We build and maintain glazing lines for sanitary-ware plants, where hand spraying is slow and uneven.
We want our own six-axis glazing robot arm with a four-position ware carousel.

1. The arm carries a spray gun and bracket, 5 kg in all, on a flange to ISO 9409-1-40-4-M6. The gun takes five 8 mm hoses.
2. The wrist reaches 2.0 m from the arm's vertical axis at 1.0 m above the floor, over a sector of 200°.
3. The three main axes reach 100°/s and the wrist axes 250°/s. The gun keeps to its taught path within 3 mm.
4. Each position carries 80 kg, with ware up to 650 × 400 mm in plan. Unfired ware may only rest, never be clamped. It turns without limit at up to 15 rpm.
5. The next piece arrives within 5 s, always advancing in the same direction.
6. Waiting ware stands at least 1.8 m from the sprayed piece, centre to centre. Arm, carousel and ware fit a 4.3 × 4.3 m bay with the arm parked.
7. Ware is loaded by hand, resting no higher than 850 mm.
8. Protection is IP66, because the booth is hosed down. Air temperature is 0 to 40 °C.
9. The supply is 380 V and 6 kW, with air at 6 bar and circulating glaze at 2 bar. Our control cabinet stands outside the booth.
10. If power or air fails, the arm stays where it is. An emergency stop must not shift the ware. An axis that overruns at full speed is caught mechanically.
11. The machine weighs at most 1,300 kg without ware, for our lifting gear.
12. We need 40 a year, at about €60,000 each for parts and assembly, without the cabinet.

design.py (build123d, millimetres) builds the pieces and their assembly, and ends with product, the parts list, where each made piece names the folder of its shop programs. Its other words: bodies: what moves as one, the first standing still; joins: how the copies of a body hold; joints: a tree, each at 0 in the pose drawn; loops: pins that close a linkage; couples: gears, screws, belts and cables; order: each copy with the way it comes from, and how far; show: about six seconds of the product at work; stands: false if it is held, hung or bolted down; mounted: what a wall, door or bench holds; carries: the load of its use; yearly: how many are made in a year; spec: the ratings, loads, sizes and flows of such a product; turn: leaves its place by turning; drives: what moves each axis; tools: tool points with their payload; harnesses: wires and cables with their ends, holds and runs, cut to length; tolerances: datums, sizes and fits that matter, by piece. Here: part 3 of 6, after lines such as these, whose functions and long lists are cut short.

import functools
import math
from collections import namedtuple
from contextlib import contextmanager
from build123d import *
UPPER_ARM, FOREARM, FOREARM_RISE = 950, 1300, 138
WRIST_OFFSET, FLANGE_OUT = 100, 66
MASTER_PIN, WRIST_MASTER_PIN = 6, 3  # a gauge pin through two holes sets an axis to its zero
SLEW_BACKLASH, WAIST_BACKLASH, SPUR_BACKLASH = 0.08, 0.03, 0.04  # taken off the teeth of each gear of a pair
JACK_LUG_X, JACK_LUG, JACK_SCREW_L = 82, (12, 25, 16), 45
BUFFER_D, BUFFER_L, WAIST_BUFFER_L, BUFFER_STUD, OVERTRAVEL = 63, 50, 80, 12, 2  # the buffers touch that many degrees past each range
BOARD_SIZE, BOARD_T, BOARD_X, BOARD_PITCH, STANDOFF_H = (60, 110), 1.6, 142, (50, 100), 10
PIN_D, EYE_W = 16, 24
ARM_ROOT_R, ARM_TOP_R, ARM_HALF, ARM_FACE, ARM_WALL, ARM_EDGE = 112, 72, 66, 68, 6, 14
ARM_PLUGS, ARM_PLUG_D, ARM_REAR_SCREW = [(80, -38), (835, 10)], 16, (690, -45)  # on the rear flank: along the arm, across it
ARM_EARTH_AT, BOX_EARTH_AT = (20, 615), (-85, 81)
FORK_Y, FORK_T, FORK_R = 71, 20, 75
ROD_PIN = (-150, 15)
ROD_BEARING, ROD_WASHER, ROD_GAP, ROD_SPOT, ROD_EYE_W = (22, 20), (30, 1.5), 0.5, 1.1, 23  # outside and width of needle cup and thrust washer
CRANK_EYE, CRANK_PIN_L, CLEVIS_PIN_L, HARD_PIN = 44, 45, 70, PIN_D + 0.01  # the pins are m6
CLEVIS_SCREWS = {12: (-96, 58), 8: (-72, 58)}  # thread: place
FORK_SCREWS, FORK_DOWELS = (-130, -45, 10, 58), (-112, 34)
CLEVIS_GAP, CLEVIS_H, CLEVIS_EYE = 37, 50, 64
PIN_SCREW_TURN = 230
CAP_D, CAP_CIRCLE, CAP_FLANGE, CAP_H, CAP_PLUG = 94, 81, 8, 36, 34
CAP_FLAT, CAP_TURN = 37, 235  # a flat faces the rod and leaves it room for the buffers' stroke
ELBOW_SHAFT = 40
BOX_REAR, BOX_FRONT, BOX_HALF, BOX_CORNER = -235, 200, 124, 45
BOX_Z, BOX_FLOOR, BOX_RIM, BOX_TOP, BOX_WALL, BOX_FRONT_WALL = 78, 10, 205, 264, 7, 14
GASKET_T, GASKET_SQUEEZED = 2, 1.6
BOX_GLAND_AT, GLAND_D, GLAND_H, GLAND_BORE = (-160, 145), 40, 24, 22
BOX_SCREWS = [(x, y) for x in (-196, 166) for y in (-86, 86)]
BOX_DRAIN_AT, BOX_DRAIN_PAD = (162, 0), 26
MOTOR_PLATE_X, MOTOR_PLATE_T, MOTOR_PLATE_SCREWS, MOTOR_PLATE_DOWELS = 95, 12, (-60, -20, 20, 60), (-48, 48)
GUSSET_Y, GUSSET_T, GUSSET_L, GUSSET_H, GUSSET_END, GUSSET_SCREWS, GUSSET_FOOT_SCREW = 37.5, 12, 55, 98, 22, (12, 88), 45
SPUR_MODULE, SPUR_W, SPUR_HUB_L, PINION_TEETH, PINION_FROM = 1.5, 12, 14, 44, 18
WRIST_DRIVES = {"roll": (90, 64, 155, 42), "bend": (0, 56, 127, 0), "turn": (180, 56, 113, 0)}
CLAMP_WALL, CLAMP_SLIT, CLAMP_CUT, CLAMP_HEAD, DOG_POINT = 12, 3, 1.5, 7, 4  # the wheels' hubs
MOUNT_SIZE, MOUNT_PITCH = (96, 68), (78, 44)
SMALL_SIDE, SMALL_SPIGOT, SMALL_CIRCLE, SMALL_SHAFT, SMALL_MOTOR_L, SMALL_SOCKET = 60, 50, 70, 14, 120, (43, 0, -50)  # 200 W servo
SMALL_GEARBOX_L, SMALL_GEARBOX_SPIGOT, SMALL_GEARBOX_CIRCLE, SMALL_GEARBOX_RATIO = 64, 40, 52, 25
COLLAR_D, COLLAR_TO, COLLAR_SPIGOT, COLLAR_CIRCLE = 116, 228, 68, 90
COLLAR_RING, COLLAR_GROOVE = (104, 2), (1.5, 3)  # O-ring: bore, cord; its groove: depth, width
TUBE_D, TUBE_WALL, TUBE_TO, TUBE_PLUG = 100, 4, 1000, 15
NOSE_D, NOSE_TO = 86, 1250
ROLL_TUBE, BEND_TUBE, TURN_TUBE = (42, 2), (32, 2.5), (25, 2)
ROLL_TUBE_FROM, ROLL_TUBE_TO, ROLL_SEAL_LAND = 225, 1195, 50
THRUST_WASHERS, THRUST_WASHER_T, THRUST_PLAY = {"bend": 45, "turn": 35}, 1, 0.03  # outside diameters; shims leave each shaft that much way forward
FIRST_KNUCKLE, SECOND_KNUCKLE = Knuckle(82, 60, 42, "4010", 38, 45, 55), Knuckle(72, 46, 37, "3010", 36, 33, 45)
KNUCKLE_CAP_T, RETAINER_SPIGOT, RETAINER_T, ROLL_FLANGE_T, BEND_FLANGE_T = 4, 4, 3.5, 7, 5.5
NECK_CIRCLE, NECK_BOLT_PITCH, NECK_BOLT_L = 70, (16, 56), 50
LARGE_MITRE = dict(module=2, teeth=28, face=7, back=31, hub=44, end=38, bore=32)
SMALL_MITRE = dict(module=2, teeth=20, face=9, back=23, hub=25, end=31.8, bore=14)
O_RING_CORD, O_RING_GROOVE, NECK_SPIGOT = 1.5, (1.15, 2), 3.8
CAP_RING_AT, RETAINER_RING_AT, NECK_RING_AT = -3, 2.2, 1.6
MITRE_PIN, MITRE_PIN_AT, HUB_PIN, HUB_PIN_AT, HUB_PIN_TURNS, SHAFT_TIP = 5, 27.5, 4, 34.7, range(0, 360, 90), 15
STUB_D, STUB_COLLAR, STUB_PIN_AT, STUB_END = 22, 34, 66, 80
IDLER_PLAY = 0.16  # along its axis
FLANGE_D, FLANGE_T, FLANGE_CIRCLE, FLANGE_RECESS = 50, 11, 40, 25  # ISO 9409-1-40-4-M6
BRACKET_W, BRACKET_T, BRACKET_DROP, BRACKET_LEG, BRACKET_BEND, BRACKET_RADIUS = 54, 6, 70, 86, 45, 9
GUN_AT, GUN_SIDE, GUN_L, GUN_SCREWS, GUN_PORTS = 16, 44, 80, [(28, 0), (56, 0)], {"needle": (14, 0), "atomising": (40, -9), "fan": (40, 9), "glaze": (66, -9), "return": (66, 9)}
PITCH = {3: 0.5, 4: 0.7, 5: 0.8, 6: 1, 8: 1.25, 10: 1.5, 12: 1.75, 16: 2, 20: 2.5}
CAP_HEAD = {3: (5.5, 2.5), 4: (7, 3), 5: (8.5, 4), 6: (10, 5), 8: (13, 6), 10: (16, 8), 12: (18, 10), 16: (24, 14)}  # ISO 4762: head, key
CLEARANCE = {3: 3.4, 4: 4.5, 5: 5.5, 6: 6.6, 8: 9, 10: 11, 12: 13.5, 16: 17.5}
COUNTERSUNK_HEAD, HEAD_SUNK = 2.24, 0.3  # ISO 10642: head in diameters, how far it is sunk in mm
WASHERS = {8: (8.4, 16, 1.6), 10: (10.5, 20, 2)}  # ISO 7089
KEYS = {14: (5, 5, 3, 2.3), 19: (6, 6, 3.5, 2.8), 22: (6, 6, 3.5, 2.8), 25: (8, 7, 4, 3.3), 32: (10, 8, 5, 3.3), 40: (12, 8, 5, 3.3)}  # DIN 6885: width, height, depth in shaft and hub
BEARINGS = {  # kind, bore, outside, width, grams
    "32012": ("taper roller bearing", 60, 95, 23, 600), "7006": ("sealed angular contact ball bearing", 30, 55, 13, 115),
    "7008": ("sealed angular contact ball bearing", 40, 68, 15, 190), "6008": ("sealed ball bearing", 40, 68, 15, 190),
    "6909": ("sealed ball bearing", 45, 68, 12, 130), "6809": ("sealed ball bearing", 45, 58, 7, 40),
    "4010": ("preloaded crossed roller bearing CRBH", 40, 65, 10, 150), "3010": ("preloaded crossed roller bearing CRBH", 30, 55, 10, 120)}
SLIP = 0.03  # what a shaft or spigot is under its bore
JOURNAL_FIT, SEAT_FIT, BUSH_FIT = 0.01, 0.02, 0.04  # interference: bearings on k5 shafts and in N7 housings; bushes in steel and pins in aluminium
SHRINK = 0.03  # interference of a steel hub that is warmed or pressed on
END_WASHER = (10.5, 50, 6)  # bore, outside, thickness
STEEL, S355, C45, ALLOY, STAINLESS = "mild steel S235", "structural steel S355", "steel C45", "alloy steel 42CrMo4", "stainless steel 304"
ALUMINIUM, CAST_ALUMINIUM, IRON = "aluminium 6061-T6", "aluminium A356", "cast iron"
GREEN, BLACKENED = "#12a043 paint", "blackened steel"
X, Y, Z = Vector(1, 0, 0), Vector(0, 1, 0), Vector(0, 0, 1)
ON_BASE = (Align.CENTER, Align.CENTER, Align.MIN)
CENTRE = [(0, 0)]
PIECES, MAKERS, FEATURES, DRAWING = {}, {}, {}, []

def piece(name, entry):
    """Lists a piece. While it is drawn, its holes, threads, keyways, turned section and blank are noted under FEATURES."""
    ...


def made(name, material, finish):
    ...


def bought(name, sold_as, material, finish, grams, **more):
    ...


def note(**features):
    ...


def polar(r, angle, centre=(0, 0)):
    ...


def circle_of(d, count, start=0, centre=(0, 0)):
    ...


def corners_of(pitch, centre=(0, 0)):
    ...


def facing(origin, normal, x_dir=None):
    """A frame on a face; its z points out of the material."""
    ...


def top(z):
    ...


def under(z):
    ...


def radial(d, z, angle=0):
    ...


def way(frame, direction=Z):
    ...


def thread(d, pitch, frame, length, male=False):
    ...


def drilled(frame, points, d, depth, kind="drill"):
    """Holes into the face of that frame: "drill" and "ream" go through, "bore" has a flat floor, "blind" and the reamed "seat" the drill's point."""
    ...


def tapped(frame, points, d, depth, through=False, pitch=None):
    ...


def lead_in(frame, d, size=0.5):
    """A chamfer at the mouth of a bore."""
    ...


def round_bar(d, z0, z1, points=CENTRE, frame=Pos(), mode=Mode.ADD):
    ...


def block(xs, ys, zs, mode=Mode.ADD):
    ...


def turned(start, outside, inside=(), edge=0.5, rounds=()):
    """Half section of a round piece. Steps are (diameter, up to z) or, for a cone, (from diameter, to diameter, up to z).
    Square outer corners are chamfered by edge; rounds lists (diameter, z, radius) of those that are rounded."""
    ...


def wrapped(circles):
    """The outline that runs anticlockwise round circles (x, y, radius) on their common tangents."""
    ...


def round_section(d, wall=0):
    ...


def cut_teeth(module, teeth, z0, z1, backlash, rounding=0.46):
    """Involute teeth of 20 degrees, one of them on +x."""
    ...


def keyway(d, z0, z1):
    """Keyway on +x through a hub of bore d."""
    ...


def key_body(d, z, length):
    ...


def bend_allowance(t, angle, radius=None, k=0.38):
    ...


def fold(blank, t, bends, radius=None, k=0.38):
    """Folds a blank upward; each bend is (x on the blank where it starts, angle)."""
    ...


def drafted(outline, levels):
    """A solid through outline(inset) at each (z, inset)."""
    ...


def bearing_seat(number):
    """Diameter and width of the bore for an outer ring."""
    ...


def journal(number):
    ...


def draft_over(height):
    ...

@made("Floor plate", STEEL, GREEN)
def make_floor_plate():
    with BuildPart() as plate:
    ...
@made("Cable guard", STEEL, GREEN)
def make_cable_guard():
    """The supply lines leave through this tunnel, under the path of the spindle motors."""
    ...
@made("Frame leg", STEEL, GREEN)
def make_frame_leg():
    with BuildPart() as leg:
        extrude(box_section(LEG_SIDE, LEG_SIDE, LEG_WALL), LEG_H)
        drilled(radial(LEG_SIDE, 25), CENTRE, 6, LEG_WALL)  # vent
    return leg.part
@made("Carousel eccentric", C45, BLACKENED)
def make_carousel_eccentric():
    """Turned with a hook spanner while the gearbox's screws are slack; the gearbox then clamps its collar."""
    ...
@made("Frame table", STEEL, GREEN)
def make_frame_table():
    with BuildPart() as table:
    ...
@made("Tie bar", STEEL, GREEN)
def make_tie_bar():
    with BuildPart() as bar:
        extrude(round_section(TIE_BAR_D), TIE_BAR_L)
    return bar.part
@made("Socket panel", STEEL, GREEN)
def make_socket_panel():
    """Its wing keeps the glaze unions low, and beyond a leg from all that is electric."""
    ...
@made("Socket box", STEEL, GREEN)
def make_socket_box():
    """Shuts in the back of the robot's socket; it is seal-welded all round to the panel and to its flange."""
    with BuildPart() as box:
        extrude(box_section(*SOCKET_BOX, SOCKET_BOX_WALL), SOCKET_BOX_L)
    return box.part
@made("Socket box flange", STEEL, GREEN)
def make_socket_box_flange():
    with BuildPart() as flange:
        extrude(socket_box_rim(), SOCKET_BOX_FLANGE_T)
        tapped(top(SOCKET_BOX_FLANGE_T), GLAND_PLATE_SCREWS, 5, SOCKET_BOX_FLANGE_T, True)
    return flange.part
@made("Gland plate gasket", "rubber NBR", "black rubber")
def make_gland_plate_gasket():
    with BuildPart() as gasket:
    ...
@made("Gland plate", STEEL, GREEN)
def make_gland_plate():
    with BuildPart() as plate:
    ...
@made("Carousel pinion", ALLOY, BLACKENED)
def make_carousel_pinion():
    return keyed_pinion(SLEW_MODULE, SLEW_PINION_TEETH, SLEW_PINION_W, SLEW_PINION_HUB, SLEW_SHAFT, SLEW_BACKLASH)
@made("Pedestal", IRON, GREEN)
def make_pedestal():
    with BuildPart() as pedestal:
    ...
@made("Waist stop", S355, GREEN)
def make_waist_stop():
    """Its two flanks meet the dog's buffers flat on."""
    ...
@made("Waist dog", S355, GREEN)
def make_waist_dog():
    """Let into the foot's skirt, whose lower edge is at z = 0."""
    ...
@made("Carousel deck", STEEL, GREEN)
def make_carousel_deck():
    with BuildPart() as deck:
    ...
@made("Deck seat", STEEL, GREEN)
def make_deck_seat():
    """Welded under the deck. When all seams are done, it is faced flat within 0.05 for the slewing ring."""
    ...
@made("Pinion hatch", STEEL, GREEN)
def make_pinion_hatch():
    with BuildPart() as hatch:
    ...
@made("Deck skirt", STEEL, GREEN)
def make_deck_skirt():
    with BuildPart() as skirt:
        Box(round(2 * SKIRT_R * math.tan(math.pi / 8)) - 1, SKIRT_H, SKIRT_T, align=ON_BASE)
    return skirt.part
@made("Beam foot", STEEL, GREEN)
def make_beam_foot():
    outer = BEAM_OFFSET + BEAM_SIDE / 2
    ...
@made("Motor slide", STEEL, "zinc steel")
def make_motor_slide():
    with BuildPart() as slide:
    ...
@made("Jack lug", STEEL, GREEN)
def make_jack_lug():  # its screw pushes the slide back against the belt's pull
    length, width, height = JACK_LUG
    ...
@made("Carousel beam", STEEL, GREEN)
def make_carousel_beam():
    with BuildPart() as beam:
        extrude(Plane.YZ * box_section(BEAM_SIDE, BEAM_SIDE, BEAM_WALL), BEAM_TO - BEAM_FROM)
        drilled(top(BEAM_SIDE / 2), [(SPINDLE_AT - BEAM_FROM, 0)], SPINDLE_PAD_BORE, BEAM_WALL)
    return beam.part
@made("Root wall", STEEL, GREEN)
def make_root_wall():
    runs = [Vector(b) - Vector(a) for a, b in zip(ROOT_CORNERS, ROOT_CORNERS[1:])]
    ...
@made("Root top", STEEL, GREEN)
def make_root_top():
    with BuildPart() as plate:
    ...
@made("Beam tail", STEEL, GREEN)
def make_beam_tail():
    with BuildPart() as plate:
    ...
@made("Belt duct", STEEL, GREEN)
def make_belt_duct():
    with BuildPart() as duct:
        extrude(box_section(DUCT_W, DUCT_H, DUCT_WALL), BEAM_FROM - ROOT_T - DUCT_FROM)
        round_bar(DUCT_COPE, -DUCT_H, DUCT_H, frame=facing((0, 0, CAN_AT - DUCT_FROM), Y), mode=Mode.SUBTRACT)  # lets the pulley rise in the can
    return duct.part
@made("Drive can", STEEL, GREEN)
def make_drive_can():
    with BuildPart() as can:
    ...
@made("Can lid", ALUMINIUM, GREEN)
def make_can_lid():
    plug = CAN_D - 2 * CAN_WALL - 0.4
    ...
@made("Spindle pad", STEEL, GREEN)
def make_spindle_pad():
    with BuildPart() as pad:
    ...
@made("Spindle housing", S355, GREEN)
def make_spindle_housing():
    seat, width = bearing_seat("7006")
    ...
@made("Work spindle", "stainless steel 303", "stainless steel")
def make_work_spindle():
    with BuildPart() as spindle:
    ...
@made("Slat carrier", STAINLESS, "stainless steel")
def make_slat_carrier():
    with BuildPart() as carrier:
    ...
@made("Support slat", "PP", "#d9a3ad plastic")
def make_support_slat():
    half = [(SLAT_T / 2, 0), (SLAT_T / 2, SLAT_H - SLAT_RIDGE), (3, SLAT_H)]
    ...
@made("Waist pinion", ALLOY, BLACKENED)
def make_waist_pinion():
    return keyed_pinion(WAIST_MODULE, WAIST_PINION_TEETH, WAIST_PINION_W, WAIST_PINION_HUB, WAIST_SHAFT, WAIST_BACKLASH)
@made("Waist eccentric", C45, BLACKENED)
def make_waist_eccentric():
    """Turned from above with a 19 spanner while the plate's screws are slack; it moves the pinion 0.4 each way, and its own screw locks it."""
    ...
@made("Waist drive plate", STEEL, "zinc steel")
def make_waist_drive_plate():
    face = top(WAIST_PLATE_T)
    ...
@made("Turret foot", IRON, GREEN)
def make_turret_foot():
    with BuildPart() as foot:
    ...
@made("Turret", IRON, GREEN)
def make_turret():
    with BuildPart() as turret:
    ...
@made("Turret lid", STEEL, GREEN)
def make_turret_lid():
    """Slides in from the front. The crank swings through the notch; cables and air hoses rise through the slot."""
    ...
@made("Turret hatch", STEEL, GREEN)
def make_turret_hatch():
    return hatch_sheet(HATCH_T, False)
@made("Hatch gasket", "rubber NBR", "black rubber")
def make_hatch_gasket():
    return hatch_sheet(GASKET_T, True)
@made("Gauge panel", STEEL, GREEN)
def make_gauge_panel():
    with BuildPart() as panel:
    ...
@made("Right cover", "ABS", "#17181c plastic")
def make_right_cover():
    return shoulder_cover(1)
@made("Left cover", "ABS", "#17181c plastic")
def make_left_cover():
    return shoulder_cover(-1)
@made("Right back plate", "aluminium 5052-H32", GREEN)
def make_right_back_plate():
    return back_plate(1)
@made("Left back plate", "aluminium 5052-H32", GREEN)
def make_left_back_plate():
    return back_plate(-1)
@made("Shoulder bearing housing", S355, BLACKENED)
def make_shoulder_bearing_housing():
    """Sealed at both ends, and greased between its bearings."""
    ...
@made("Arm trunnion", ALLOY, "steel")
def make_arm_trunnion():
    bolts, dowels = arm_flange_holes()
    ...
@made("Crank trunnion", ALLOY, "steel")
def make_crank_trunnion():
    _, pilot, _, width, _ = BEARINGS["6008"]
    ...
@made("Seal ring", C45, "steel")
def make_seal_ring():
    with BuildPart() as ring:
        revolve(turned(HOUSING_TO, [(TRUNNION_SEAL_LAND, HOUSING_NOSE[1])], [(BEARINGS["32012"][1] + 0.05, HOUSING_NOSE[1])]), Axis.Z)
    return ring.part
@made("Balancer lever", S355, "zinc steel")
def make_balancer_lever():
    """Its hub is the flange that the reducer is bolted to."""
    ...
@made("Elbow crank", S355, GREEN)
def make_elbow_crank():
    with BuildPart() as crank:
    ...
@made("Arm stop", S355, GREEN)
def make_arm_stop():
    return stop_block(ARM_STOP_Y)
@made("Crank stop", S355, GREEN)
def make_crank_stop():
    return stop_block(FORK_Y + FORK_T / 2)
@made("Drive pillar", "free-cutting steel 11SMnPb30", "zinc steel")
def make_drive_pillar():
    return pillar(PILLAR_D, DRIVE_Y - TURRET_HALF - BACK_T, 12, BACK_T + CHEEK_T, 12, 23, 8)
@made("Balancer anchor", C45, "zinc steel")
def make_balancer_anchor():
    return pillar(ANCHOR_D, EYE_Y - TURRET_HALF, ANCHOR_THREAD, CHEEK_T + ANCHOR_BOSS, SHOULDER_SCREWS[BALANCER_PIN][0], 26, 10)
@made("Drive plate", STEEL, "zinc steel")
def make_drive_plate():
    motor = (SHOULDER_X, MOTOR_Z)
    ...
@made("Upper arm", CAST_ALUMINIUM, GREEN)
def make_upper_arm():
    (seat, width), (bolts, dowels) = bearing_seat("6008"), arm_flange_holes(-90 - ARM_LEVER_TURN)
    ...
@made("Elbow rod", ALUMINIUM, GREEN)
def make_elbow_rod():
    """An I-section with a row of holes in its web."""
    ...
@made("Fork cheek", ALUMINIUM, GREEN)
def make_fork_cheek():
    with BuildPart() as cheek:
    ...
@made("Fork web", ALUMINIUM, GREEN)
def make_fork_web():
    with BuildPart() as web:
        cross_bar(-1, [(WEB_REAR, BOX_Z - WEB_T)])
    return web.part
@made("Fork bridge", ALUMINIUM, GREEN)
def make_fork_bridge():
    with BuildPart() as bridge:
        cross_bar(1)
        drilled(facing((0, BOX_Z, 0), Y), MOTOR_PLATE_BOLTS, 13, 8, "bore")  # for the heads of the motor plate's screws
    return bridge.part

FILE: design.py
@made("Rod clevis", ALUMINIUM, GREEN)
def make_rod_clevis():
    with BuildPart() as clevis:
        extrude(top(CLEVIS_GAP) * wrapped([(*ROD_PIN, CLEVIS_EYE / 2), (-66, 52, 8), (-66, 66, 8), (-140, 58, 16)]), CLEVIS_H - CLEVIS_GAP)
        with BuildSketch():
            with Locations((-85, 59)):
                RectangleRounded(50, 26, 8)
        extrude(amount=CLEVIS_GAP)
        drilled(top(CLEVIS_H), [ROD_PIN], PIN_D + SLIP, CLEVIS_H - CLEVIS_GAP, "ream")
        for d, point in CLEVIS_SCREWS.items():
            drilled(top(CLEVIS_H), [point], CLEARANCE[d], CLEVIS_H)
            drilled(top(CLEVIS_H), [point], CAP_HEAD[d][0] + 2, d + 1, "bore")
        tapped(Pos(*ROD_PIN) * radial(CLEVIS_EYE, (CLEVIS_GAP + CLEVIS_H) / 2, PIN_SCREW_TURN), CENTRE, 6, (CLEVIS_EYE - PIN_D) / 2 + 1, True)
    return clevis.part


ELBOW_SPAN = FORK_Y + BEARINGS["7008"][3]


@made("Elbow shaft", ALLOY, "steel")
def make_elbow_shaft():
    """Slides in by hand; its nut clamps inner rings, shims and the upper arm against its head."""
    end = ELBOW_SPAN + 13
    with BuildPart() as shaft:
        revolve(turned(-ELBOW_SPAN - 10, [(50, -ELBOW_SPAN), (ELBOW_SHAFT - JOURNAL_FIT, end)], [(24, end)], 1), Axis.Z)
        thread(ELBOW_SHAFT, 1.5, top(end), 14, male=True)
        drilled(radial(50, -ELBOW_SPAN - 6), CENTRE, 5, 14)  # for a pin spanner
    return shaft.part


@made("Elbow cap", ALUMINIUM, GREEN)
def make_elbow_cap():
    seat, width = bearing_seat("7008")
    with BuildPart() as cap:
        revolve(turned(width - FORK_T, [(seat - 0.1, 0), (CAP_D, CAP_FLANGE), (70, CAP_H)], [(seat - 8, 10), (44, CAP_H - 6), (CAP_PLUG, CAP_H)], rounds=[(70, CAP_H, 13)]), Axis.Z)
        split(bisect_by=Plane.YZ.offset(CAP_FLAT), keep=Keep.BOTTOM)
        drilled(under(0), circle_of(CAP_CIRCLE, 4, 45), CLEARANCE[5], CAP_FLANGE)
    return cap.part


def box_outline(inset):
    """Plan of the elbow housing; its front is cut back flat for the forearm."""
    front = BOX_FRONT + 22
    return wrapped([(x, y * (BOX_HALF - BOX_CORNER), BOX_CORNER - inset) for x, y in (
        (BOX_REAR + BOX_CORNER, -1), (front - BOX_CORNER, -1), (front - BOX_CORNER, 1), (BOX_REAR + BOX_CORNER, 1))])


def box_inside(inset):
    rear, front, r = BOX_REAR + BOX_CORNER, BOX_FRONT - BOX_FRONT_WALL + BOX_WALL - 20, BOX_HALF - BOX_CORNER
    return wrapped([(rear, -r, BOX_CORNER - inset), (front, 20 - BOX_HALF, 20 - inset), (front, BOX_HALF - 20, 20 - inset), (rear, r, BOX_CORNER - inset)])


def box_mouth():
    """The opening at the rim, with a lug in each corner."""
    with BuildSketch(mode=Mode.PRIVATE) as mouth:
        add(box_inside(BOX_WALL))
        with Locations([(x + math.copysign(28, x), y + math.copysign(28, y)) for x, y in BOX_SCREWS]):
            RectangleRounded(80, 80, 12, mode=Mode.SUBTRACT)
    return mouth.sketch


@functools.cache
def box_body(stock=0):
    plain = drafted(box_outline, [(BOX_Z + 2, draft_over(BOX_RIM - BOX_Z - 2)), (BOX_RIM + stock, -draft_over(stock))])
    sole = lambda inset: wrapped([(x, y * (FORK_Y + FORK_T - 6), 12 - inset) for x, y in ((-160, -1), (108, -1), (108, 1), (-160, 1))])
    with BuildPart(mode=Mode.PRIVATE) as body:
        add(plain.fillet(18, plain.edges().group_by(Axis.Z)[0]))
        for outline in (sole, lambda inset: Pos(*BOX_DRAIN_AT) * Face(Wire.make_circle(BOX_DRAIN_PAD / 2 - inset))):
            add(drafted(outline, [(BOX_Z - stock, 1 + stock / 4), (BOX_Z + 4, 0)]))
    return body.part


@functools.cache
def box_room(stock=0):
    with BuildPart(mode=Mode.PRIVATE) as room:
        extrude(top(BOX_Z + BOX_FLOOR - 2) * box_inside(BOX_WALL), BOX_RIM - BOX_Z - BOX_FLOOR - 10)
        fillet(room.edges().group_by(Axis.Z)[0], 12)
        block((BOX_FRONT - BOX_FRONT_WALL - 20, BOX_FRONT - BOX_FRONT_WALL), (-40, 40), (BOX_Z + BOX_FLOOR - 2, FOREARM_RISE))  # flat for the forearm's screws
        extrude(top(BOX_RIM - 12) * box_mouth(), 13 + stock)
        extrude(top(BOX_Z) * box_seats(), BOX_FLOOR + stock, mode=Mode.SUBTRACT)
    return room.part


def box_seats():
    """Raised seats on the floor for the fork's screws, the motor plate and its gussets."""
    with BuildSketch(mode=Mode.PRIVATE) as seats:
        with Locations([(-20, side * (FORK_Y + FORK_T / 2)) for side in (-1, 1)]):
            Rectangle(244, 20)
        with Locations((MOTOR_PLATE_X + MOTOR_PLATE_T / 2, 0)):
            Rectangle(20, 2 * (FORK_Y + FORK_T))
        with Locations([(MOTOR_PLATE_X - GUSSET_L / 2, side * GUSSET_Y) for side in (-1, 1)]):
            Rectangle(GUSSET_L + 6, 20)
    return seats.sketch


FORK_BOLTS, FORK_PINS = ([(x, side * (FORK_Y + FORK_T / 2)) for x in places for side in (-1, 1)] for places in (FORK_SCREWS, FORK_DOWELS))
BOX_GLAND = facing((BOX_GLAND_AT[0], BOX_HALF - draft_over(BOX_RIM - BOX_GLAND_AT[1]), BOX_GLAND_AT[1]), (0, 1, -draft_over(1)))
MOTOR_PLATE_BOLTS, MOTOR_PLATE_PINS = ([(MOTOR_PLATE_X + MOTOR_PLATE_T / 2, y) for y in places] for places in (MOTOR_PLATE_SCREWS, MOTOR_PLATE_DOWELS))
GUSSET_BOLTS = [(MOTOR_PLATE_X - GUSSET_FOOT_SCREW, side * GUSSET_Y) for side in (-1, 1)]


@made("Elbow housing", CAST_ALUMINIUM, GREEN)
def make_elbow_housing():
    front = facing((BOX_FRONT, 0, FOREARM_RISE), X)
    with BuildPart() as housing:
        add(box_body())
        split(bisect_by=Plane.YZ.offset(BOX_FRONT), keep=Keep.BOTTOM)
        add(box_room(), mode=Mode.SUBTRACT)
        drilled(front, CENTRE, COLLAR_SPIGOT, BOX_FRONT_WALL, "ream")
        drilled(front, circle_of(COLLAR_CIRCLE, 6), CLEARANCE[8], BOX_FRONT_WALL)
        drilled(under(BOX_Z), FORK_BOLTS, CLEARANCE[8], BOX_FLOOR)
        drilled(under(BOX_Z), MOTOR_PLATE_BOLTS + GUSSET_BOLTS, CLEARANCE[6], BOX_FLOOR)
        drilled(under(BOX_Z), FORK_PINS, 8, BOX_FLOOR, "ream")
        drilled(under(BOX_Z), MOTOR_PLATE_PINS, 6, BOX_FLOOR, "ream")
        tapped(under(BOX_Z), [BOX_DRAIN_AT], 12, BOX_FLOOR - 2, True, 1.5)
        tapped(BOX_GLAND, CENTRE, GLAND_D, BOX_WALL, True, 1.5)
        tapped(top(BOX_Z + BOX_FLOOR), [BOX_EARTH_AT], 6, BOX_FLOOR, True)
        tapped(top(BOX_RIM), BOX_SCREWS, 6, 12, True)
    return housing.part


BOX_LID_H = BOX_TOP - BOX_RIM - GASKET_SQUEEZED


def box_lid_body(stock=0):
    plain = drafted(box_outline, [(-stock, -draft_over(stock)), (BOX_LID_H, draft_over(BOX_LID_H))])
    return plain.fillet(20, plain.edges().group_by(Axis.Z)[-1]).split(Plane((BOX_FRONT, 0, 0), z_dir=(1, 0, 2 * draft_over(1))), Keep.BOTTOM)


def box_lid_room(stock=0):
    with BuildPart(mode=Mode.PRIVATE) as room:
        extrude(top(-stock) * box_inside(BOX_WALL), BOX_LID_H - BOX_WALL + stock)
        fillet(room.edges().group_by(Axis.Z)[-1], 12)
        extrude(top(-stock) * box_mouth(), BOX_LID_H + stock, mode=Mode.INTERSECT)
    return room.part


@made("Elbow lid", CAST_ALUMINIUM, GREEN)
def make_elbow_lid():
    with BuildPart() as lid:
        add(box_lid_body())
        add(box_lid_room(), mode=Mode.SUBTRACT)
        drilled(top(BOX_LID_H), BOX_SCREWS, CLEARANCE[6], BOX_LID_H)
        drilled(top(BOX_LID_H), BOX_SCREWS, 12, 6, "bore")
    return lid.part


@made("Lid gasket", "rubber NBR", "black rubber")
def make_lid_gasket():
    with BuildPart() as gasket:
        with BuildSketch():
            add(box_outline(0))
            split(bisect_by=Plane.YZ.offset(BOX_FRONT), keep=Keep.BOTTOM)
            add(box_mouth(), mode=Mode.SUBTRACT)
            with Locations(BOX_SCREWS):
                Circle(3.5, mode=Mode.SUBTRACT)
        extrude(amount=GASKET_T)
    return gasket.part


# ======== Forearm and wrist drive: z along the forearm from the elbow axis, y up
def drive_centre(axis):
    bearing, teeth, *_ = WRIST_DRIVES[axis]
    return polar(SPUR_MODULE * (PINION_TEETH + teeth) / 2, bearing)


def small_gearbox_seat(face, centre):
    drilled(face, [centre], SMALL_GEARBOX_SPIGOT, MOTOR_PLATE_T, "ream")
    drilled(face, circle_of(SMALL_GEARBOX_CIRCLE, 4, 45, centre), CLEARANCE[5], MOTOR_PLATE_T)


GUSSET_HOLES = [(side * GUSSET_Y, BOX_Z + BOX_FLOOR + up - FOREARM_RISE) for side in (-1, 1) for up in GUSSET_SCREWS]


@made("Wrist motor plate", ALUMINIUM, "aluminium")
def make_wrist_motor_plate():
    sole, side, crown = BOX_Z + BOX_FLOOR - FOREARM_RISE, drive_centre("bend")[0] + 32, drive_centre("roll")[1] + MOUNT_SIZE[1] / 2 + 1
    half = [(FORK_Y + FORK_T, sole), (side, -32), (side, 32), (MOUNT_SIZE[0] / 2, crown)]
    with BuildPart() as plate:
        with BuildSketch() as outline:
            Polygon(*half, *[(-x, y) for x, y in half[::-1]], align=None)
            fillet(outline.vertices(), 5)
            with Locations((0, 0), drive_centre("roll")):
                Circle(SMALL_SIDE / 2 + 0.5, mode=Mode.SUBTRACT)
        extrude(amount=MOTOR_PLATE_T)
        for axis in ("bend", "turn"):
            small_gearbox_seat(top(MOTOR_PLATE_T), drive_centre(axis))
        tapped(top(MOTOR_PLATE_T), corners_of(MOUNT_PITCH, drive_centre("roll")), 6, MOTOR_PLATE_T, True)
        tapped(facing((0, sole, MOTOR_PLATE_T / 2), -Y), [(x, 0) for x in MOTOR_PLATE_SCREWS], 6, 16)
        drilled(facing((0, sole, MOTOR_PLATE_T / 2), -Y), [(x, 0) for x in MOTOR_PLATE_DOWELS], 6, 12, "seat")
        drilled(top(MOTOR_PLATE_T), circle_of(MOUNT_PITCH[0], 2, 0, drive_centre("roll")), 6, MOTOR_PLATE_T, "ream")
        drilled(top(MOTOR_PLATE_T), GUSSET_HOLES, CLEARANCE[6], MOTOR_PLATE_T)
    return plate.part


@made("Motor plate gusset", ALUMINIUM, "aluminium")
def make_motor_plate_gusset():
    with BuildPart() as gusset:
        with BuildSketch():
            Polygon((0, 0), (GUSSET_L, 0), (GUSSET_L, GUSSET_END), (GUSSET_END, GUSSET_H), (0, GUSSET_H), align=None)
        extrude(amount=GUSSET_T)
        tapped(facing((GUSSET_FOOT_SCREW, 0, GUSSET_T / 2), -Y), CENTRE, 6, 16)
        tapped(facing((0, 0, GUSSET_T / 2), -X), [(up, 0) for up in GUSSET_SCREWS], 6, 16)
    return gusset.part


@made("Roll gearbox mount", ALUMINIUM, "aluminium")
def make_roll_gearbox_mount():  # brings the gearbox up to its wheel
    length = WRIST_DRIVES["roll"][3]
    with BuildPart() as mount:
        with BuildSketch():
            RectangleRounded(*MOUNT_SIZE, 6)
        extrude(amount=length)
        drilled(under(0), CENTRE, SMALL_SIDE + 1, length - MOTOR_PLATE_T, "bore")
        small_gearbox_seat(top(length), (0, 0))
        drilled(top(length), corners_of(MOUNT_PITCH), CLEARANCE[6], length)
        drilled(under(0), circle_of(MOUNT_PITCH[0], 2), 6, 12, "seat")
    return mount.part


@made("Wrist pinion", ALLOY, BLACKENED)
def make_wrist_pinion():
    length = SPUR_HUB_L + SPUR_W
    with BuildPart() as pinion:
        revolve(turned(0, [(28, SPUR_HUB_L), (SPUR_MODULE * (PINION_TEETH + 2), length)], [(SMALL_SHAFT, length)], 0.3), Axis.Z)
        keyway(SMALL_SHAFT, 0, length)
        tapped(radial(28, SPUR_HUB_L / 2, 90), CENTRE, 5, 8, True)
        cut_teeth(SPUR_MODULE, PINION_TEETH, SPUR_HUB_L, length, SPUR_BACKLASH)
    return pinion.part


TAIL_BEARING, TAIL_SPRING = BOX_FRONT - BOX_FRONT_WALL, 5
WHEEL_BORES = {"roll": BEARINGS["6809"][1], "bend": BEND_TUBE[0], "turn": TURN_TUBE[0]}
CLAMP_Z = SPUR_W + (CLAMP_CUT + SPUR_HUB_L) / 2


def wheel_seat(axis):
    """The turn wheel has its hub to the rear, the others to the front."""
    start = WRIST_DRIVES[axis][2]
    return under(start + SPUR_W) * Rot(0, 0, 180) if axis == "turn" else top(start)


def dog_seat(axis):
    return wheel_seat(axis) * radial(WHEEL_BORES[axis], CLAMP_Z, 180)


def clamp_screw_seat(axis):
    return facing(((WHEEL_BORES[axis] + CLAMP_WALL) / 2, CLAMP_HEAD, CLAMP_Z), Y)

def head_flat(frame, xs, ys, depth):
    """A milled seat for M5 heads anywhere within xs and ys, open to the side."""
    (x0, x1), (y0, y1) = sorted(xs), sorted(ys)
    floor = frame * wrapped([(x, y, CAP_HEAD[5][0] / 2 + 0.25) for x, y in ((x0, y0), (x1, y0), (x1, y1), (x0, y1))])
    extrude(floor, depth, dir=way(frame), mode=Mode.SUBTRACT)
    note(flats=[*DRAWING[-1].get("flats", []), (floor, depth)])


def wrist_wheel(axis):
    """Half of its hub is cut free and slit, and is drawn shut on its tube."""
    teeth, bore, end, seat = WRIST_DRIVES[axis][1], WHEEL_BORES[axis], SPUR_W + SPUR_HUB_L, clamp_screw_seat(axis)
    hub = bore + 2 * CLAMP_WALL
    with BuildPart() as wheel:
        revolve(turned(0, [(SPUR_MODULE * (teeth + 2), SPUR_W), (hub, end)], [(bore + 0.02, end)], 0.3), Axis.Z)
        head_flat(seat, (0, 5), (-6, 0), 20)
        drilled(seat, CENTRE, CLEARANCE[5], CLAMP_HEAD, "bore")
        tapped(seat * top(-CLAMP_HEAD), CENTRE, 5, 24, True)
        tapped(radial(hub, CLAMP_Z, 180), CENTRE, 6, CLAMP_WALL + 1, True)
        block((0, hub), (-hub, hub), (SPUR_W, SPUR_W + CLAMP_CUT), Mode.SUBTRACT)
        block((0, hub), (-CLAMP_SLIT / 2, CLAMP_SLIT / 2), (SPUR_W, end), Mode.SUBTRACT)
        cut_teeth(SPUR_MODULE, teeth, 0, SPUR_W, SPUR_BACKLASH)
        note(clamp=(bore, hub))
    return wheel.part


@made("Roll wheel", ALLOY, BLACKENED)
def make_roll_wheel():
    return wrist_wheel("roll")


@made("Bend wheel", ALLOY, BLACKENED)
def make_bend_wheel():
    return wrist_wheel("bend")


@made("Turn wheel", ALLOY, BLACKENED)
def make_turn_wheel():
    return wrist_wheel("turn")


def o_ring_groove(bore, z):
    depth, width = O_RING_GROOVE
    extrude(top(z - width / 2) * Face(Wire.make_circle(bore / 2 + 0.5), [Wire.make_circle(bore / 2 - depth)]), width, dir=Z, mode=Mode.SUBTRACT)
    note(groove=(bore - 2 * depth, width, z))


def zero_hole(d, z, turn=0):
    """One of a pair that a two-pin gauge lines up across a wrist joint."""
    drilled(radial(d, z, turn), CENTRE, WRIST_MASTER_PIN, 3, "blind")


TUBE_BORE = TUBE_D - 2 * TUBE_WALL
NOSE_BEARINGS = NOSE_TO - 8 - 2 * BEARINGS["6909"][3]


@made("Forearm collar", ALUMINIUM, GREEN)
def make_forearm_collar():
    seat, width = bearing_seat("6809")
    with BuildPart() as collar:
        revolve(turned(TAIL_BEARING, [(COLLAR_SPIGOT - 2 * SLIP, BOX_FRONT), (COLLAR_D, COLLAR_TO), (TUBE_BORE - 0.3, COLLAR_TO + TUBE_PLUG)],
                       [(seat, TAIL_BEARING + width), (seat - 5, COLLAR_TO + TUBE_PLUG)]), Axis.Z)
        tapped(under(BOX_FRONT), circle_of(COLLAR_CIRCLE, 6), 8, 18)
        with BuildSketch(Plane.XY.offset(BOX_FRONT)):  # the O-ring runs outside the screws
            Circle(COLLAR_RING[0] / 2 + COLLAR_GROOVE[1])
            Circle(COLLAR_RING[0] / 2, mode=Mode.SUBTRACT)
        extrude(amount=COLLAR_GROOVE[0], mode=Mode.SUBTRACT)
    return collar.part


@made("Forearm tube", ALUMINIUM, GREEN)
def make_forearm_tube():
    with BuildPart() as tube:
        extrude(top(COLLAR_TO) * round_section(TUBE_D, TUBE_WALL), TUBE_TO - COLLAR_TO)
    return tube.part


@made("Forearm nose", ALUMINIUM, GREEN)
def make_forearm_nose():
    seat, _ = bearing_seat("6909")
    with BuildPart() as nose:
        revolve(turned(TUBE_TO - TUBE_PLUG, [(TUBE_BORE - 0.3, TUBE_TO), (TUBE_D + 4, TUBE_TO + 25), (TUBE_D - 4, NOSE_D, NOSE_TO - 50), (NOSE_D, NOSE_TO)],
                       [(80, TUBE_TO + 150), (seat - 6, NOSE_BEARINGS), (seat, NOSE_TO)]), Axis.Z)
        zero_hole(NOSE_D, NOSE_TO - 5, 270)
    return nose.part


ROLL_PLUG = ROLL_TUBE[0] - 2 * ROLL_TUBE[1] - 0.2
LARGE_BUSH, MIDDLE_BUSH, SMALL_BUSH = (BEND_TUBE[0], 38, 15), (TURN_TUBE[0], 28, 15), (SMALL_MITRE["bore"], 18, 14)  # bore, outside, length
ROLL_BORE, ROLL_FACE, END_PLAY = BEND_TUBE[0] + 2, FOREARM - FIRST_KNUCKLE.flat, 0.05


@made("Roll tail", S355, "steel")
def make_roll_tail():
    start = WRIST_DRIVES["roll"][2]
    with BuildPart() as tail:
        revolve(turned(start, [(WHEEL_BORES["roll"] - JOURNAL_FIT, BOX_FRONT), (ROLL_TUBE[0], ROLL_TUBE_FROM), (ROLL_PLUG, ROLL_TUBE_FROM + 12)],
                       [(LARGE_BUSH[1], start + LARGE_BUSH[2]), (ROLL_BORE, ROLL_TUBE_FROM + 12)]), Axis.Z)
    return tail.part


@made("Roll tube", S355, "steel")
def make_roll_tube():
    with BuildPart() as tube:
        extrude(top(ROLL_TUBE_FROM) * round_section(*ROLL_TUBE), ROLL_TUBE_TO - ROLL_TUBE_FROM)
    return tube.part


@made("Roll sleeve", S355, GREEN)
def make_roll_sleeve():
    back, end = ROLL_FACE - ROLL_FLANGE_T, ROLL_FACE + NECK_SPIGOT
    with BuildPart() as sleeve:
        revolve(turned(ROLL_TUBE_TO - 12, [(ROLL_PLUG, ROLL_TUBE_TO), (ROLL_TUBE[0], NOSE_BEARINGS - 2), (journal("6909"), NOSE_TO - 8), (ROLL_SEAL_LAND, back), (NOSE_D - 2, ROLL_FACE), (FIRST_KNUCKLE.bore - SLIP, end)],
                       [(ROLL_BORE, FOREARM - LARGE_MITRE["end"] - END_PLAY - LARGE_BUSH[2]), (LARGE_BUSH[1], end)]), Axis.Z)
        o_ring_groove(FIRST_KNUCKLE.bore, ROLL_FACE + NECK_RING_AT)
        drilled(top(ROLL_FACE), circle_of(NECK_CIRCLE, 6), CLEARANCE[4], ROLL_FLANGE_T)
        drilled(under(back), circle_of(NECK_CIRCLE, 6), 8, 4, "bore")
        zero_hole(NOSE_D - 2, ROLL_FACE - ROLL_FLANGE_T / 2, 270)
    return sleeve.part


BEND_TUBE_ENDS, TURN_TUBE_FROM = (WRIST_DRIVES["bend"][2] + 0.5, FOREARM - 25), WRIST_DRIVES["turn"][2] - SPUR_HUB_L
MIDDLE_BUSHES = (BEND_TUBE_ENDS[0], FOREARM - STUB_COLLAR - END_PLAY - MIDDLE_BUSH[2])


@made("Bend tube", S355, "steel")
def make_bend_tube():  # ground to h6 over its length
    start, end = BEND_TUBE_ENDS
    with BuildPart() as tube:
        extrude(top(start) * round_section(*BEND_TUBE), end - start)
        for mouth, depth in ((under(start), MIDDLE_BUSH[2]), (top(end), end - MIDDLE_BUSHES[1])):
            drilled(mouth, CENTRE, MIDDLE_BUSH[1], depth, "seat")
        for turn in HUB_PIN_TURNS:
            drilled(radial(BEND_TUBE[0], FOREARM - HUB_PIN_AT, turn), CENTRE, HUB_PIN, 3)
        drilled(dog_seat("bend"), CENTRE, DOG_POINT + 0.05, BEND_TUBE[1] + 0.5)
    return tube.part


@made("Turn shaft", S355, "steel")
def make_turn_shaft():  # ground to h6 over its length
    with BuildPart() as tube:
        extrude(top(TURN_TUBE_FROM) * round_section(*TURN_TUBE), FOREARM - STUB_COLLAR - TURN_TUBE_FROM)
        drilled(top(FOREARM - STUB_COLLAR), CENTRE, STUB_D, STUB_END - STUB_COLLAR + 1, "seat")
        drilled(radial(TURN_TUBE[0], FOREARM - STUB_PIN_AT), CENTRE, MITRE_PIN, TURN_TUBE[0])
        drilled(Rot(0, 0, -90) * dog_seat("turn"), CENTRE, DOG_POINT + 0.05, TURN_TUBE[1] + 0.5)
    return tube.part


MITRE_SEAT = SMALL_MITRE["bore"] - JOURNAL_FIT


@made("Turn stub", ALLOY, "steel")
def make_turn_stub():
    plug = STUB_D + SHRINK
    with BuildPart() as stub:
        revolve(turned(SHAFT_TIP, [(MITRE_SEAT, SMALL_MITRE["end"]), (MIDDLE_BUSH[1] - 0.6, STUB_COLLAR), (plug, STUB_END)]), Axis.Z)
        for d, z in ((MITRE_SEAT, MITRE_PIN_AT), (plug, STUB_PIN_AT)):
            drilled(radial(d, z), CENTRE, MITRE_PIN, d)
    return stub.part


# ======== Wrist: each piece starts from the crossing of two axes
def knuckle_front(k):
    return k.seat + BEARINGS[k.bearing][3] + RETAINER_SPIGOT


def cap_screws(k):
    return circle_of(k.d - 12, 3)


def retainer_screws(k):
    return circle_of(k.d - 7, 8, 22.5)


def knuckle_body(k, stock=0):
    with BuildPart(mode=Mode.PRIVATE) as body:
        round_bar(k.d, -k.d / 2 - stock, knuckle_front(k) + stock)
        round_bar(k.d - 2, 0, k.flat + stock, frame=facing((0, 0, 0), -X))
    return body.part


def knuckle(k):
    """The bearing lies on a shoulder; gives the frame of the neck's face."""
    neck, front = facing((-k.flat, 0, 0), -X), knuckle_front(k)
    add(knuckle_body(k))
    drilled(top(front), CENTRE, k.bore, front + k.d / 2, "ream")
    drilled(top(front), CENTRE, BEARINGS[k.bearing][2], front - k.seat, "bore")
    drilled(neck, CENTRE, k.bore - 0.8, k.flat - 3, "bore")
    drilled(neck, CENTRE, k.bore, 5, "bore")
    tapped(under(-k.d / 2), cap_screws(k), 4, 9)
    tapped(top(front), retainer_screws(k), 3, 7.5)
    for mouth, d in ((top(front), BEARINGS[k.bearing][2]), (under(-k.d / 2), k.bore), (neck, k.bore)):
        lead_in(mouth, d)
    return neck


@made("Wrist housing", CAST_ALUMINIUM, GREEN)
def make_wrist_housing():
    with BuildPart() as housing:
        tapped(knuckle(FIRST_KNUCKLE), circle_of(NECK_CIRCLE, 6), 4, 10.5)
        zero_hole(FIRST_KNUCKLE.d, knuckle_front(FIRST_KNUCKLE) - 4)
    return housing.part


NECK_BOLT_SEAT = facing((NECK_BOLT_L - BEND_FLANGE_T - SECOND_KNUCKLE.flat, 0, 0), X, Z)


@made("Flange housing", CAST_ALUMINIUM, GREEN)
def make_flange_housing():
    with BuildPart() as housing:
        knuckle(SECOND_KNUCKLE)
        for side in (-1, 1):
            head_flat(NECK_BOLT_SEAT, (-NECK_BOLT_PITCH[0] / 2, NECK_BOLT_PITCH[0] / 2), (side * NECK_BOLT_PITCH[1] / 2, side * (SECOND_KNUCKLE.d / 2 - 2)), 22)
        drilled(NECK_BOLT_SEAT, corners_of(NECK_BOLT_PITCH), CLEARANCE[5], NECK_BOLT_L - BEND_FLANGE_T)
        zero_hole(SECOND_KNUCKLE.d, knuckle_front(SECOND_KNUCKLE) - 4)
    return housing.part


def knuckle_cap(k):
    with BuildPart() as cap:
        revolve(turned(-6, [(k.bore - 0.1, 0), (k.d, KNUCKLE_CAP_T), (k.d - 24, k.d - 40, KNUCKLE_CAP_T + 3)], rounds=[(k.d, KNUCKLE_CAP_T, 2)]), Axis.Z)
        o_ring_groove(k.bore, CAP_RING_AT)
        drilled(top(KNUCKLE_CAP_T), cap_screws(k), CLEARANCE[4], KNUCKLE_CAP_T)
    return cap.part


@made("Wrist cap", ALUMINIUM, GREEN)
def make_wrist_cap():
    return knuckle_cap(FIRST_KNUCKLE)


@made("Flange cap", ALUMINIUM, GREEN)
def make_flange_cap():
    return knuckle_cap(SECOND_KNUCKLE)


def retainer(k):
    """Clamps the bearing's outer ring and carries the shaft seal."""
    front = knuckle_front(k)
    with BuildPart() as ring:
        revolve(turned(front - RETAINER_SPIGOT, [(BEARINGS[k.bearing][2] - 2 * SLIP, front + END_PLAY), (k.d, front + RETAINER_T)], [(k.seal, front + RETAINER_T)], 0.3), Axis.Z)
        o_ring_groove(BEARINGS[k.bearing][2], front - RETAINER_SPIGOT + RETAINER_RING_AT)
        drilled(top(front + RETAINER_T), retainer_screws(k), CLEARANCE[3], RETAINER_T)
    return ring.part


@made("Bend retainer", "stainless steel 303", "stainless steel")
def make_bend_retainer():
    return retainer(FIRST_KNUCKLE)


@made("Flange retainer", "stainless steel 303", "stainless steel")
def make_flange_retainer():
    return retainer(SECOND_KNUCKLE)


BEND_FACE, IDLER_BUSH, BEND_MITRE = WRIST_OFFSET - SECOND_KNUCKLE.flat, SMALL_MITRE["end"] + IDLER_PLAY / 2, Rot(0, 0, 180 / LARGE_MITRE["teeth"])


def bearing_land(k):
    return journal(k.bearing), k.seat + BEARINGS[k.bearing][3]


@made("Bend sleeve", "stainless steel 303", "stainless steel")
def make_bend_sleeve():
    first, second, end = FIRST_KNUCKLE, SECOND_KNUCKLE, WRIST_OFFSET - IDLER_BUSH
    with BuildPart() as sleeve:
        revolve(turned(25, [(LARGE_MITRE["bore"] + SHRINK, first.seat + 0.3), bearing_land(first), (first.land, BEND_FACE - BEND_FLANGE_T), (second.d - 4, BEND_FACE),
                            (second.bore - SLIP, BEND_FACE + NECK_SPIGOT), (28, end)], [(SMALL_MITRE["hub"] + 2, IDLER_BUSH), (SMALL_BUSH[1], end)], 0.3), Axis.Z)
        o_ring_groove(second.bore, BEND_FACE + NECK_RING_AT)
        for turn in HUB_PIN_TURNS:
            drilled(BEND_MITRE * radial(LARGE_MITRE["bore"], HUB_PIN_AT, turn), CENTRE, HUB_PIN, 3, "blind")
        tapped(top(BEND_FACE), corners_of(NECK_BOLT_PITCH), 5, BEND_FLANGE_T, True)
        zero_hole(second.d - 4, BEND_FACE - BEND_FLANGE_T / 2)
    return sleeve.part


@made("Idler shaft", "hardened shaft steel", "steel")
def make_idler_shaft():
    d = SMALL_MITRE["bore"]
    with BuildPart() as shaft:
        extrude(top(SHAFT_TIP) * round_section(d), WRIST_OFFSET - 2 * SHAFT_TIP)
        for z in (MITRE_PIN_AT, WRIST_OFFSET - MITRE_PIN_AT):
            drilled(radial(d, z), CENTRE, MITRE_PIN, d)
    return shaft.part


@made("Flange spacer", C45, "steel")
def make_flange_spacer():
    with BuildPart() as spacer:
        revolve(turned(SMALL_MITRE["end"], [(36, SECOND_KNUCKLE.seat)], [(SMALL_MITRE["bore"] + 0.2, SECOND_KNUCKLE.seat)], 0), Axis.Z)
    return spacer.part


@made("Tool flange", "stainless steel 303", "stainless steel")
def make_tool_flange():
    k = SECOND_KNUCKLE
    with BuildPart() as flange:
        revolve(turned(SHAFT_TIP, [(MITRE_SEAT, k.seat + 0.3), bearing_land(k), (k.land, FLANGE_OUT - FLANGE_T), (FLANGE_D, FLANGE_OUT)], edge=0.3), Axis.Z)
        drilled(top(FLANGE_OUT), CENTRE, FLANGE_RECESS, 6, "bore")
        tapped(top(FLANGE_OUT), circle_of(FLANGE_CIRCLE, 4, 45), 6, FLANGE_T, True)
        drilled(top(FLANGE_OUT), [(FLANGE_CIRCLE / 2, 0)], 6, FLANGE_T, "ream")
        drilled(radial(MITRE_SEAT, MITRE_PIN_AT), CENTRE, MITRE_PIN, MITRE_SEAT)
        zero_hole(FLANGE_D, FLANGE_OUT - FLANGE_T / 2, 180)
    return flange.part


@made("Gun bracket", STAINLESS, "stainless steel")
def make_gun_bracket():
    leg = BRACKET_DROP + bend_allowance(BRACKET_T, BRACKET_BEND, BRACKET_RADIUS, 0.43)
    with BuildPart() as bracket:
        with BuildSketch(mode=Mode.PRIVATE) as blank:
            Circle(BRACKET_W / 2 + 2)
            Rectangle(leg + BRACKET_LEG, 40, align=(Align.MIN, Align.CENTER))
            fillet(blank.vertices().filter_by(lambda v: v.X > 0), 6)
            with Locations(circle_of(FLANGE_CIRCLE, 4, 45) + [(leg + GUN_AT + x, y) for x, y in GUN_SCREWS]):
                Circle(CLEARANCE[6] / 2, mode=Mode.SUBTRACT)
            with Locations((FLANGE_CIRCLE / 2, 0)):  # dowel
                Circle(3.15, mode=Mode.SUBTRACT)
        fold(blank.sketch, BRACKET_T, [(BRACKET_DROP, BRACKET_BEND)], BRACKET_RADIUS, 0.43)
    return bracket.part


@made("Brake board", "FR4", "green")
def make_brake_board():
    with BuildPart() as board:
        with BuildSketch():
            Rectangle(*BOARD_SIZE)
            with Locations(corners_of(BOARD_PITCH)):
                Circle(1.6, mode=Mode.SUBTRACT)
        extrude(amount=BOARD_T)
    return board.part


# ======== Standard parts: each size is listed when it is first used
def hexagon_outline(across_flats):
    return Wire.make_polygon(circle_of(across_flats / math.cos(math.pi / 6), 6))


def hexagon(across_flats, z0, z1, mode=Mode.ADD):
    extrude(top(z0) * Face(hexagon_outline(across_flats)), z1 - z0, dir=Z, mode=mode)


def threaded(frame, points, d, depth):
    """Tapped holes of a bought unit."""
    round_bar(d, -depth, 0.5, points, frame, Mode.SUBTRACT)
    for p in points:
        thread(d, PITCH[d], frame * Pos(*p), depth)


def plain_ring(bore, d, length):
    with BuildPart() as ring:
        extrude(round_section(d, (d - bore) / 2), length)
    return ring.part


LOCKED_SCREWS = [(4, 12), (6, 16), (8, 16), (10, 20), (16, 35)]  # short grips at the wrist, the gun, the shaft ends and the stops; at the robot's socket the compound seals the thread


@functools.cache
def cap_screw(d, length):
    @piece(f"Cap screw M{d}x{length}" + ", thread lock" * ((d, length) in LOCKED_SCREWS), {"bought": f"ISO4762 M{d}x{length}"})
    def make_cap_screw():
        head, key = CAP_HEAD[d]
        with BuildPart() as screw:
            round_bar(d, -length, 0)
            round_bar(head, 0, d)
            hexagon(key, 0.45 * d, d, Mode.SUBTRACT)
        return screw.part
    return make_cap_screw


@functools.cache
def button_screw(d, length):
    @piece(f"Button screw M{d}x{length}", {"bought": f"ISO7380 M{d}x{length}", "finish": "stainless steel"})
    def make_button_screw():
        with BuildPart() as screw:
            revolve(turned(-length, [(d, 0), (1.9 * d, 0.1 * d), (1.9 * d, 1.5 * d, 0.35 * d), (1.5 * d, 0.8 * d, 0.55 * d)], edge=0), Axis.Z)
            hexagon(0.6 * d, 0.2 * d, d, Mode.SUBTRACT)
        return screw.part
    return make_button_screw


@piece("Countersunk screw M8x25", {"bought": "ISO10642 M8x25"})
def make_countersunk_screw():
    head = COUNTERSUNK_HEAD * 8
    with BuildPart() as screw:
        revolve(turned(-25, [(8, 4 - head / 2), (8, head, 0)], edge=0), Axis.Z)
        hexagon(5, -3, 0, Mode.SUBTRACT)
    return screw.part


@piece("Jack screw", {"bought": f"ISO4017 M8x{JACK_SCREW_L}"})
def make_jack_screw():
    with BuildPart() as screw:
        round_bar(8, -JACK_SCREW_L, 0)
        hexagon(13, 0, 5.3)
    return screw.part


@piece("Jack nut", {"bought": "ISO4032 M8"})
def make_jack_nut():
    with BuildPart() as nut:
        hexagon(13, 0, 6.8)
        Hole(4)
    return nut.part


@functools.cache
def washer(d):
    @piece(f"Washer M{d}", {"bought": f"ISO7089 M{d}"})
    def make_washer():
        return plain_ring(*WASHERS[d])
    return make_washer


@functools.cache
def set_screw(d, length):
    @piece(f"Set screw M{d}x{length}, thread lock", {"bought": f"ISO4026 M{d}x{length}"})
    def make_set_screw():
        with BuildPart() as screw:
            revolve(turned(-length, [(d - 1.2, d, 0.6 - length), (d, 0)], edge=0), Axis.Z)
            hexagon(d / 2, -0.4 * min(d, length), 0, Mode.SUBTRACT)
        return screw.part
    return make_set_screw


@bought("Dog screw M6, thread lock", "set screw with dog point ISO 4028 M6 x 12", "steel 45H", BLACKENED, 1.5)
def make_dog_screw():
    """The shaft's skin is at z = 0."""
    with BuildPart() as screw:
        revolve(turned(-2.8, [(DOG_POINT, 0.2), (6, 9.2)], edge=0), Axis.Z)
        hexagon(3, 6.2, 9.2, Mode.SUBTRACT)
        thread(6, PITCH[6], top(9.2), 9, male=True)
    return screw.part


@functools.cache
def dowel(d, length):
    @piece(f"Dowel pin {d}x{length}", {"bought": f"ISO2338 {d}x{length}"})
    def make_dowel():
        with BuildPart() as pin:  # m6, drawn at its nominal size
            revolve(turned(0, [(d, length)], edge=d / 12), Axis.Z)
        return pin.part
    return make_dowel


@functools.cache
def parallel_key(d, length):
    width, height, *_ = KEYS[d]

    @bought(f"Key {width}x{height}x{length}", f"parallel key DIN 6885 A {width} x {height} x {length}", C45, "steel", round(width * height * length / 135))
    def make_key():
        with BuildPart() as key:
            add(key_body(d, 0, length))
        return key.part
    return make_key


@functools.cache
def bearing_rings(number):
    """Inner and outer ring; the balls or rollers are drawn as one band."""
    kind, bore, d, width, grams = BEARINGS[number]
    sold_as, middle, band = f"{kind} {number}, {bore} x {d} x {width}", (bore + d) / 2, (d - bore) / 4
    race = lambda play: [(middle + play, 0.3 * width), (middle + band + 0.06 * bool(play > 0), 0.7 * width), (middle + play, width)]

    @bought(f"Bearing {number} inner ring", sold_as, "bearing steel 100Cr6", "ground steel", grams // 2)
    def make_inner_ring():
        with BuildPart() as ring:
            revolve(turned(0, race(-band / 2), [(bore, width)], 0.3), Axis.Z)
        return ring.part

    @bought(f"Bearing {number} outer ring", sold_as, "bearing steel 100Cr6", "ground steel", grams // 2)
    def make_outer_ring():
        with BuildPart() as ring:
            revolve(turned(0, [(d, width)], race(band / 2), 0.3), Axis.Z)
        return ring.part
    return make_inner_ring, make_outer_ring


@functools.cache
def shaft_seal(bore, d, width):
    @bought(f"Shaft seal {bore}x{d}", f"rotary shaft seal {bore} x {d} x {width}, type AS, nbr", "rubber", "black rubber", round(d * width / 18))
    def make_shaft_seal():
        with BuildPart() as seal:  # skin and lip are drawn as fitted, without their interference
            revolve(turned(0, [(d, width)], [(bore + 3, bore, 0.4 * width), (bore, bore + 3, width)], 0.4), Axis.Z)
        return seal.part
    return make_shaft_seal


@functools.cache
def lock_nut(d, pitch, outside, width):
    @bought(f"Lock nut M{d}", f"self-locking shaft nut KMK {d // 5}, M{d} x {pitch}", "steel", BLACKENED, round((outside ** 2 - d ** 2) * width / 170))
    def make_lock_nut():
        with BuildPart() as nut:
            revolve(turned(0, [(outside - 7, outside, 3), (outside, width)], [(d, width)], 0), Axis.Z)
            with PolarLocations(outside / 2, 4):
                Box(5, 6, 2 * width, mode=Mode.SUBTRACT)
            thread(d, pitch, top(width), width)
        return nut.part
    return make_lock_nut


@functools.cache
def bush(bore, d, length):
    @bought(f"Bush {bore}x{d}", f"sintered bronze bush {bore} x {d} x {length}", "sintered bronze", "bronze", round((d * d - bore * bore) * length / 190))
    def make_bush():
        return plain_ring(bore + 0.05, d + BUSH_FIT, length)  # the bore is that which the press mandrel leaves
    return make_bush


@bought("Rod bearing", "drawn cup needle bearing HK1620-2RS, 16 x 22 x 20, sealed both sides, greased for life", "bearing steel", "ground steel", 18)
def make_rod_bearing():
    return plain_ring(HARD_PIN + SLIP, *ROD_BEARING)  # cup, needles and lips are drawn as one


@functools.cache
def rod_pin(length):
    @bought(f"Hardened pin {PIN_D}x{length}", f"hardened and ground dowel pin DIN 7979 D {PIN_D} m6 x {length}, 60 HRC, tapped M8", "bearing steel 100Cr6", "ground steel", round(1.58 * length - 9))
    def make_rod_pin():
        with BuildPart() as pin:
            revolve(turned(0, [(HARD_PIN, length)], edge=0.8), Axis.Z)
            threaded(top(length), CENTRE, 8, 20)
        return pin.part
    return make_rod_pin


@bought("Rod thrust washer", "self-lubricating polymer thrust washer 16 x 30 x 1.5", "acetal (POM)", "dark grey plastic", 1)
def make_rod_thrust_washer():
    return plain_ring(PIN_D + 0.2, *ROD_WASHER)


@bought("Pin end washer", "large washer 8.4 x 30 x 2", "stainless steel", "stainless steel", 10)
def make_pin_end_washer():
    return plain_ring(WASHERS[8][0], ROD_WASHER[0], 2)


def thrust_gap(axis):
    """From the front of the bend or turn wheel to what lies before it."""
    return WRIST_DRIVES[axis][2] + SPUR_W + SPUR_HUB_L * (axis == "bend"), WRIST_DRIVES["roll" if axis == "bend" else "bend"][2]


@functools.cache
def thrust_rings(axis):
    """Shims and washer that keep a wrist shaft from sliding forward into its mitre mesh."""
    bore, d, (start, end) = WHEEL_BORES[axis], THRUST_WASHERS[axis], thrust_gap(axis)

    @bought(f"Thrust shim {bore}x{d}", f"shim pack DIN 988 {bore} x {d}, made up to about 1 at assembly", "spring steel", "steel", round((d * d - bore * bore) / 170))
    def make_thrust_shim():
        return plain_ring(bore + 0.2, d, end - start - THRUST_WASHER_T - THRUST_PLAY)

    @bought(f"Thrust washer {bore}x{d}", f"bronze thrust washer {bore} x {d} x {THRUST_WASHER_T}", "phosphor bronze", "bronze", round((d * d - bore * bore) / 145))
    def make_thrust_washer():
        return plain_ring(bore + 0.2, d, THRUST_WASHER_T)
    return make_thrust_shim, make_thrust_washer


@piece("Nut M8", {"bought": "ISO7040 M8"})
def make_nut():
    with BuildPart() as nut:
        hexagon(13, 0, 6.8)
        with Locations(top(6.8)):
            Cone(6.1, 5.2, 2.4, align=ON_BASE)
        Hole(4)
    return nut.part


@bought("Shaft end washer", "heavy tempered shaft end washer {} x {} x {}".format(*END_WASHER), "steel", "zinc steel", 88)
def make_shaft_end_washer():
    return plain_ring(*END_WASHER)


@bought("Grease nipple", "grease nipple DIN 71412 A M6", "steel", "zinc steel", 3)
def make_grease_nipple():
    with BuildPart() as nipple:
        revolve(turned(-5.5, [(6, 3), (4.5, 6), (4.5, 6.5, 7.5), (6.5, 4, 10)], edge=0), Axis.Z)
        hexagon(7, 0, 3)
        thread(6, PITCH[6], top(0), 5.5, male=True)
    return nipple.part


def stop_buffer(length):
    with BuildPart() as buffer:  # plate and cushion are drawn as one
        revolve(turned(-BUFFER_STUD, [(12, 0), (BUFFER_D, length)], rounds=[(BUFFER_D, length, 4)], edge=0), Axis.Z)
        thread(12, PITCH[12], top(0), BUFFER_STUD, male=True)
    return buffer.part


@bought("End buffer", "polyurethane end buffer 63 x 50, 90 Shore A, on a steel plate, stud M12 x 12, 200 J at 17 mm and 24 kN", "polyurethane rubber", "black rubber", 260)
def make_end_buffer():
    return stop_buffer(BUFFER_L)


@bought("Waist buffer", "polyurethane end buffer 63 x 80, 90 Shore A, on a steel plate, stud M12 x 12, 320 J at 27 mm and 24 kN", "polyurethane rubber", "black rubber", 370)
def make_waist_buffer():
    return stop_buffer(WAIST_BUFFER_L)


@bought("Elbow shim", "shim pack DIN 988 40 x 50, made up to about 3 at assembly", "spring steel", "steel", 16)
def make_elbow_shim():
    return plain_ring(ELBOW_SHAFT + 0.2, 50, FORK_Y - ARM_FACE)


@bought("Sealing washer", "bonded sealing washer for M6, 6.7 x 11 x 1", "steel", "zinc steel", 0.4)
def make_sealing_washer():
    return plain_ring(6.7, 11, 1)

@bought("Sealing washer M8", "bonded sealing washer for M8, 8.7 x 14 x 1", "steel", "zinc steel", 0.7)
def make_large_sealing_washer():
    return plain_ring(8.7, 14, 1)


@bought(f"O-ring {COLLAR_RING[0]}", f"O-ring {COLLAR_RING[0]} x {COLLAR_RING[1]}, nbr", "rubber", "black rubber", 1.3)
def make_collar_o_ring():
    with BuildPart() as ring:
        Torus(sum(COLLAR_RING) / 2, COLLAR_RING[1] / 2)
    return ring.part


@bought("Breather drain", "breather drain M12 x 1.5 with sealing ring, IP66", "stainless steel", "stainless steel", 16)
def make_breather_drain():
    with BuildPart() as drain:  # drawn without its sintered filter
        round_bar(12, 2 - BOX_FLOOR, 0)
        hexagon(17, 0, 8)
        round_bar(6, 2 - BOX_FLOOR, 6, mode=Mode.SUBTRACT)
        round_bar(3, -10, 10, frame=radial(0, 4, 90), mode=Mode.SUBTRACT)
        thread(12, 1.5, top(0), BOX_FLOOR - 2, male=True)
    return drain.part


@bought("Arm plug", "screw plug DIN 906 M16 x 1.5 with sealing coat", "brass", "brass", 11)
def make_arm_plug():
    with BuildPart() as plug:  # its taper thread is drawn parallel
        round_bar(ARM_PLUG_D, -8, 0)
        hexagon(8, -4, 0, Mode.SUBTRACT)
        thread(ARM_PLUG_D, 1.5, top(0), 8, male=True)
    return plug.part
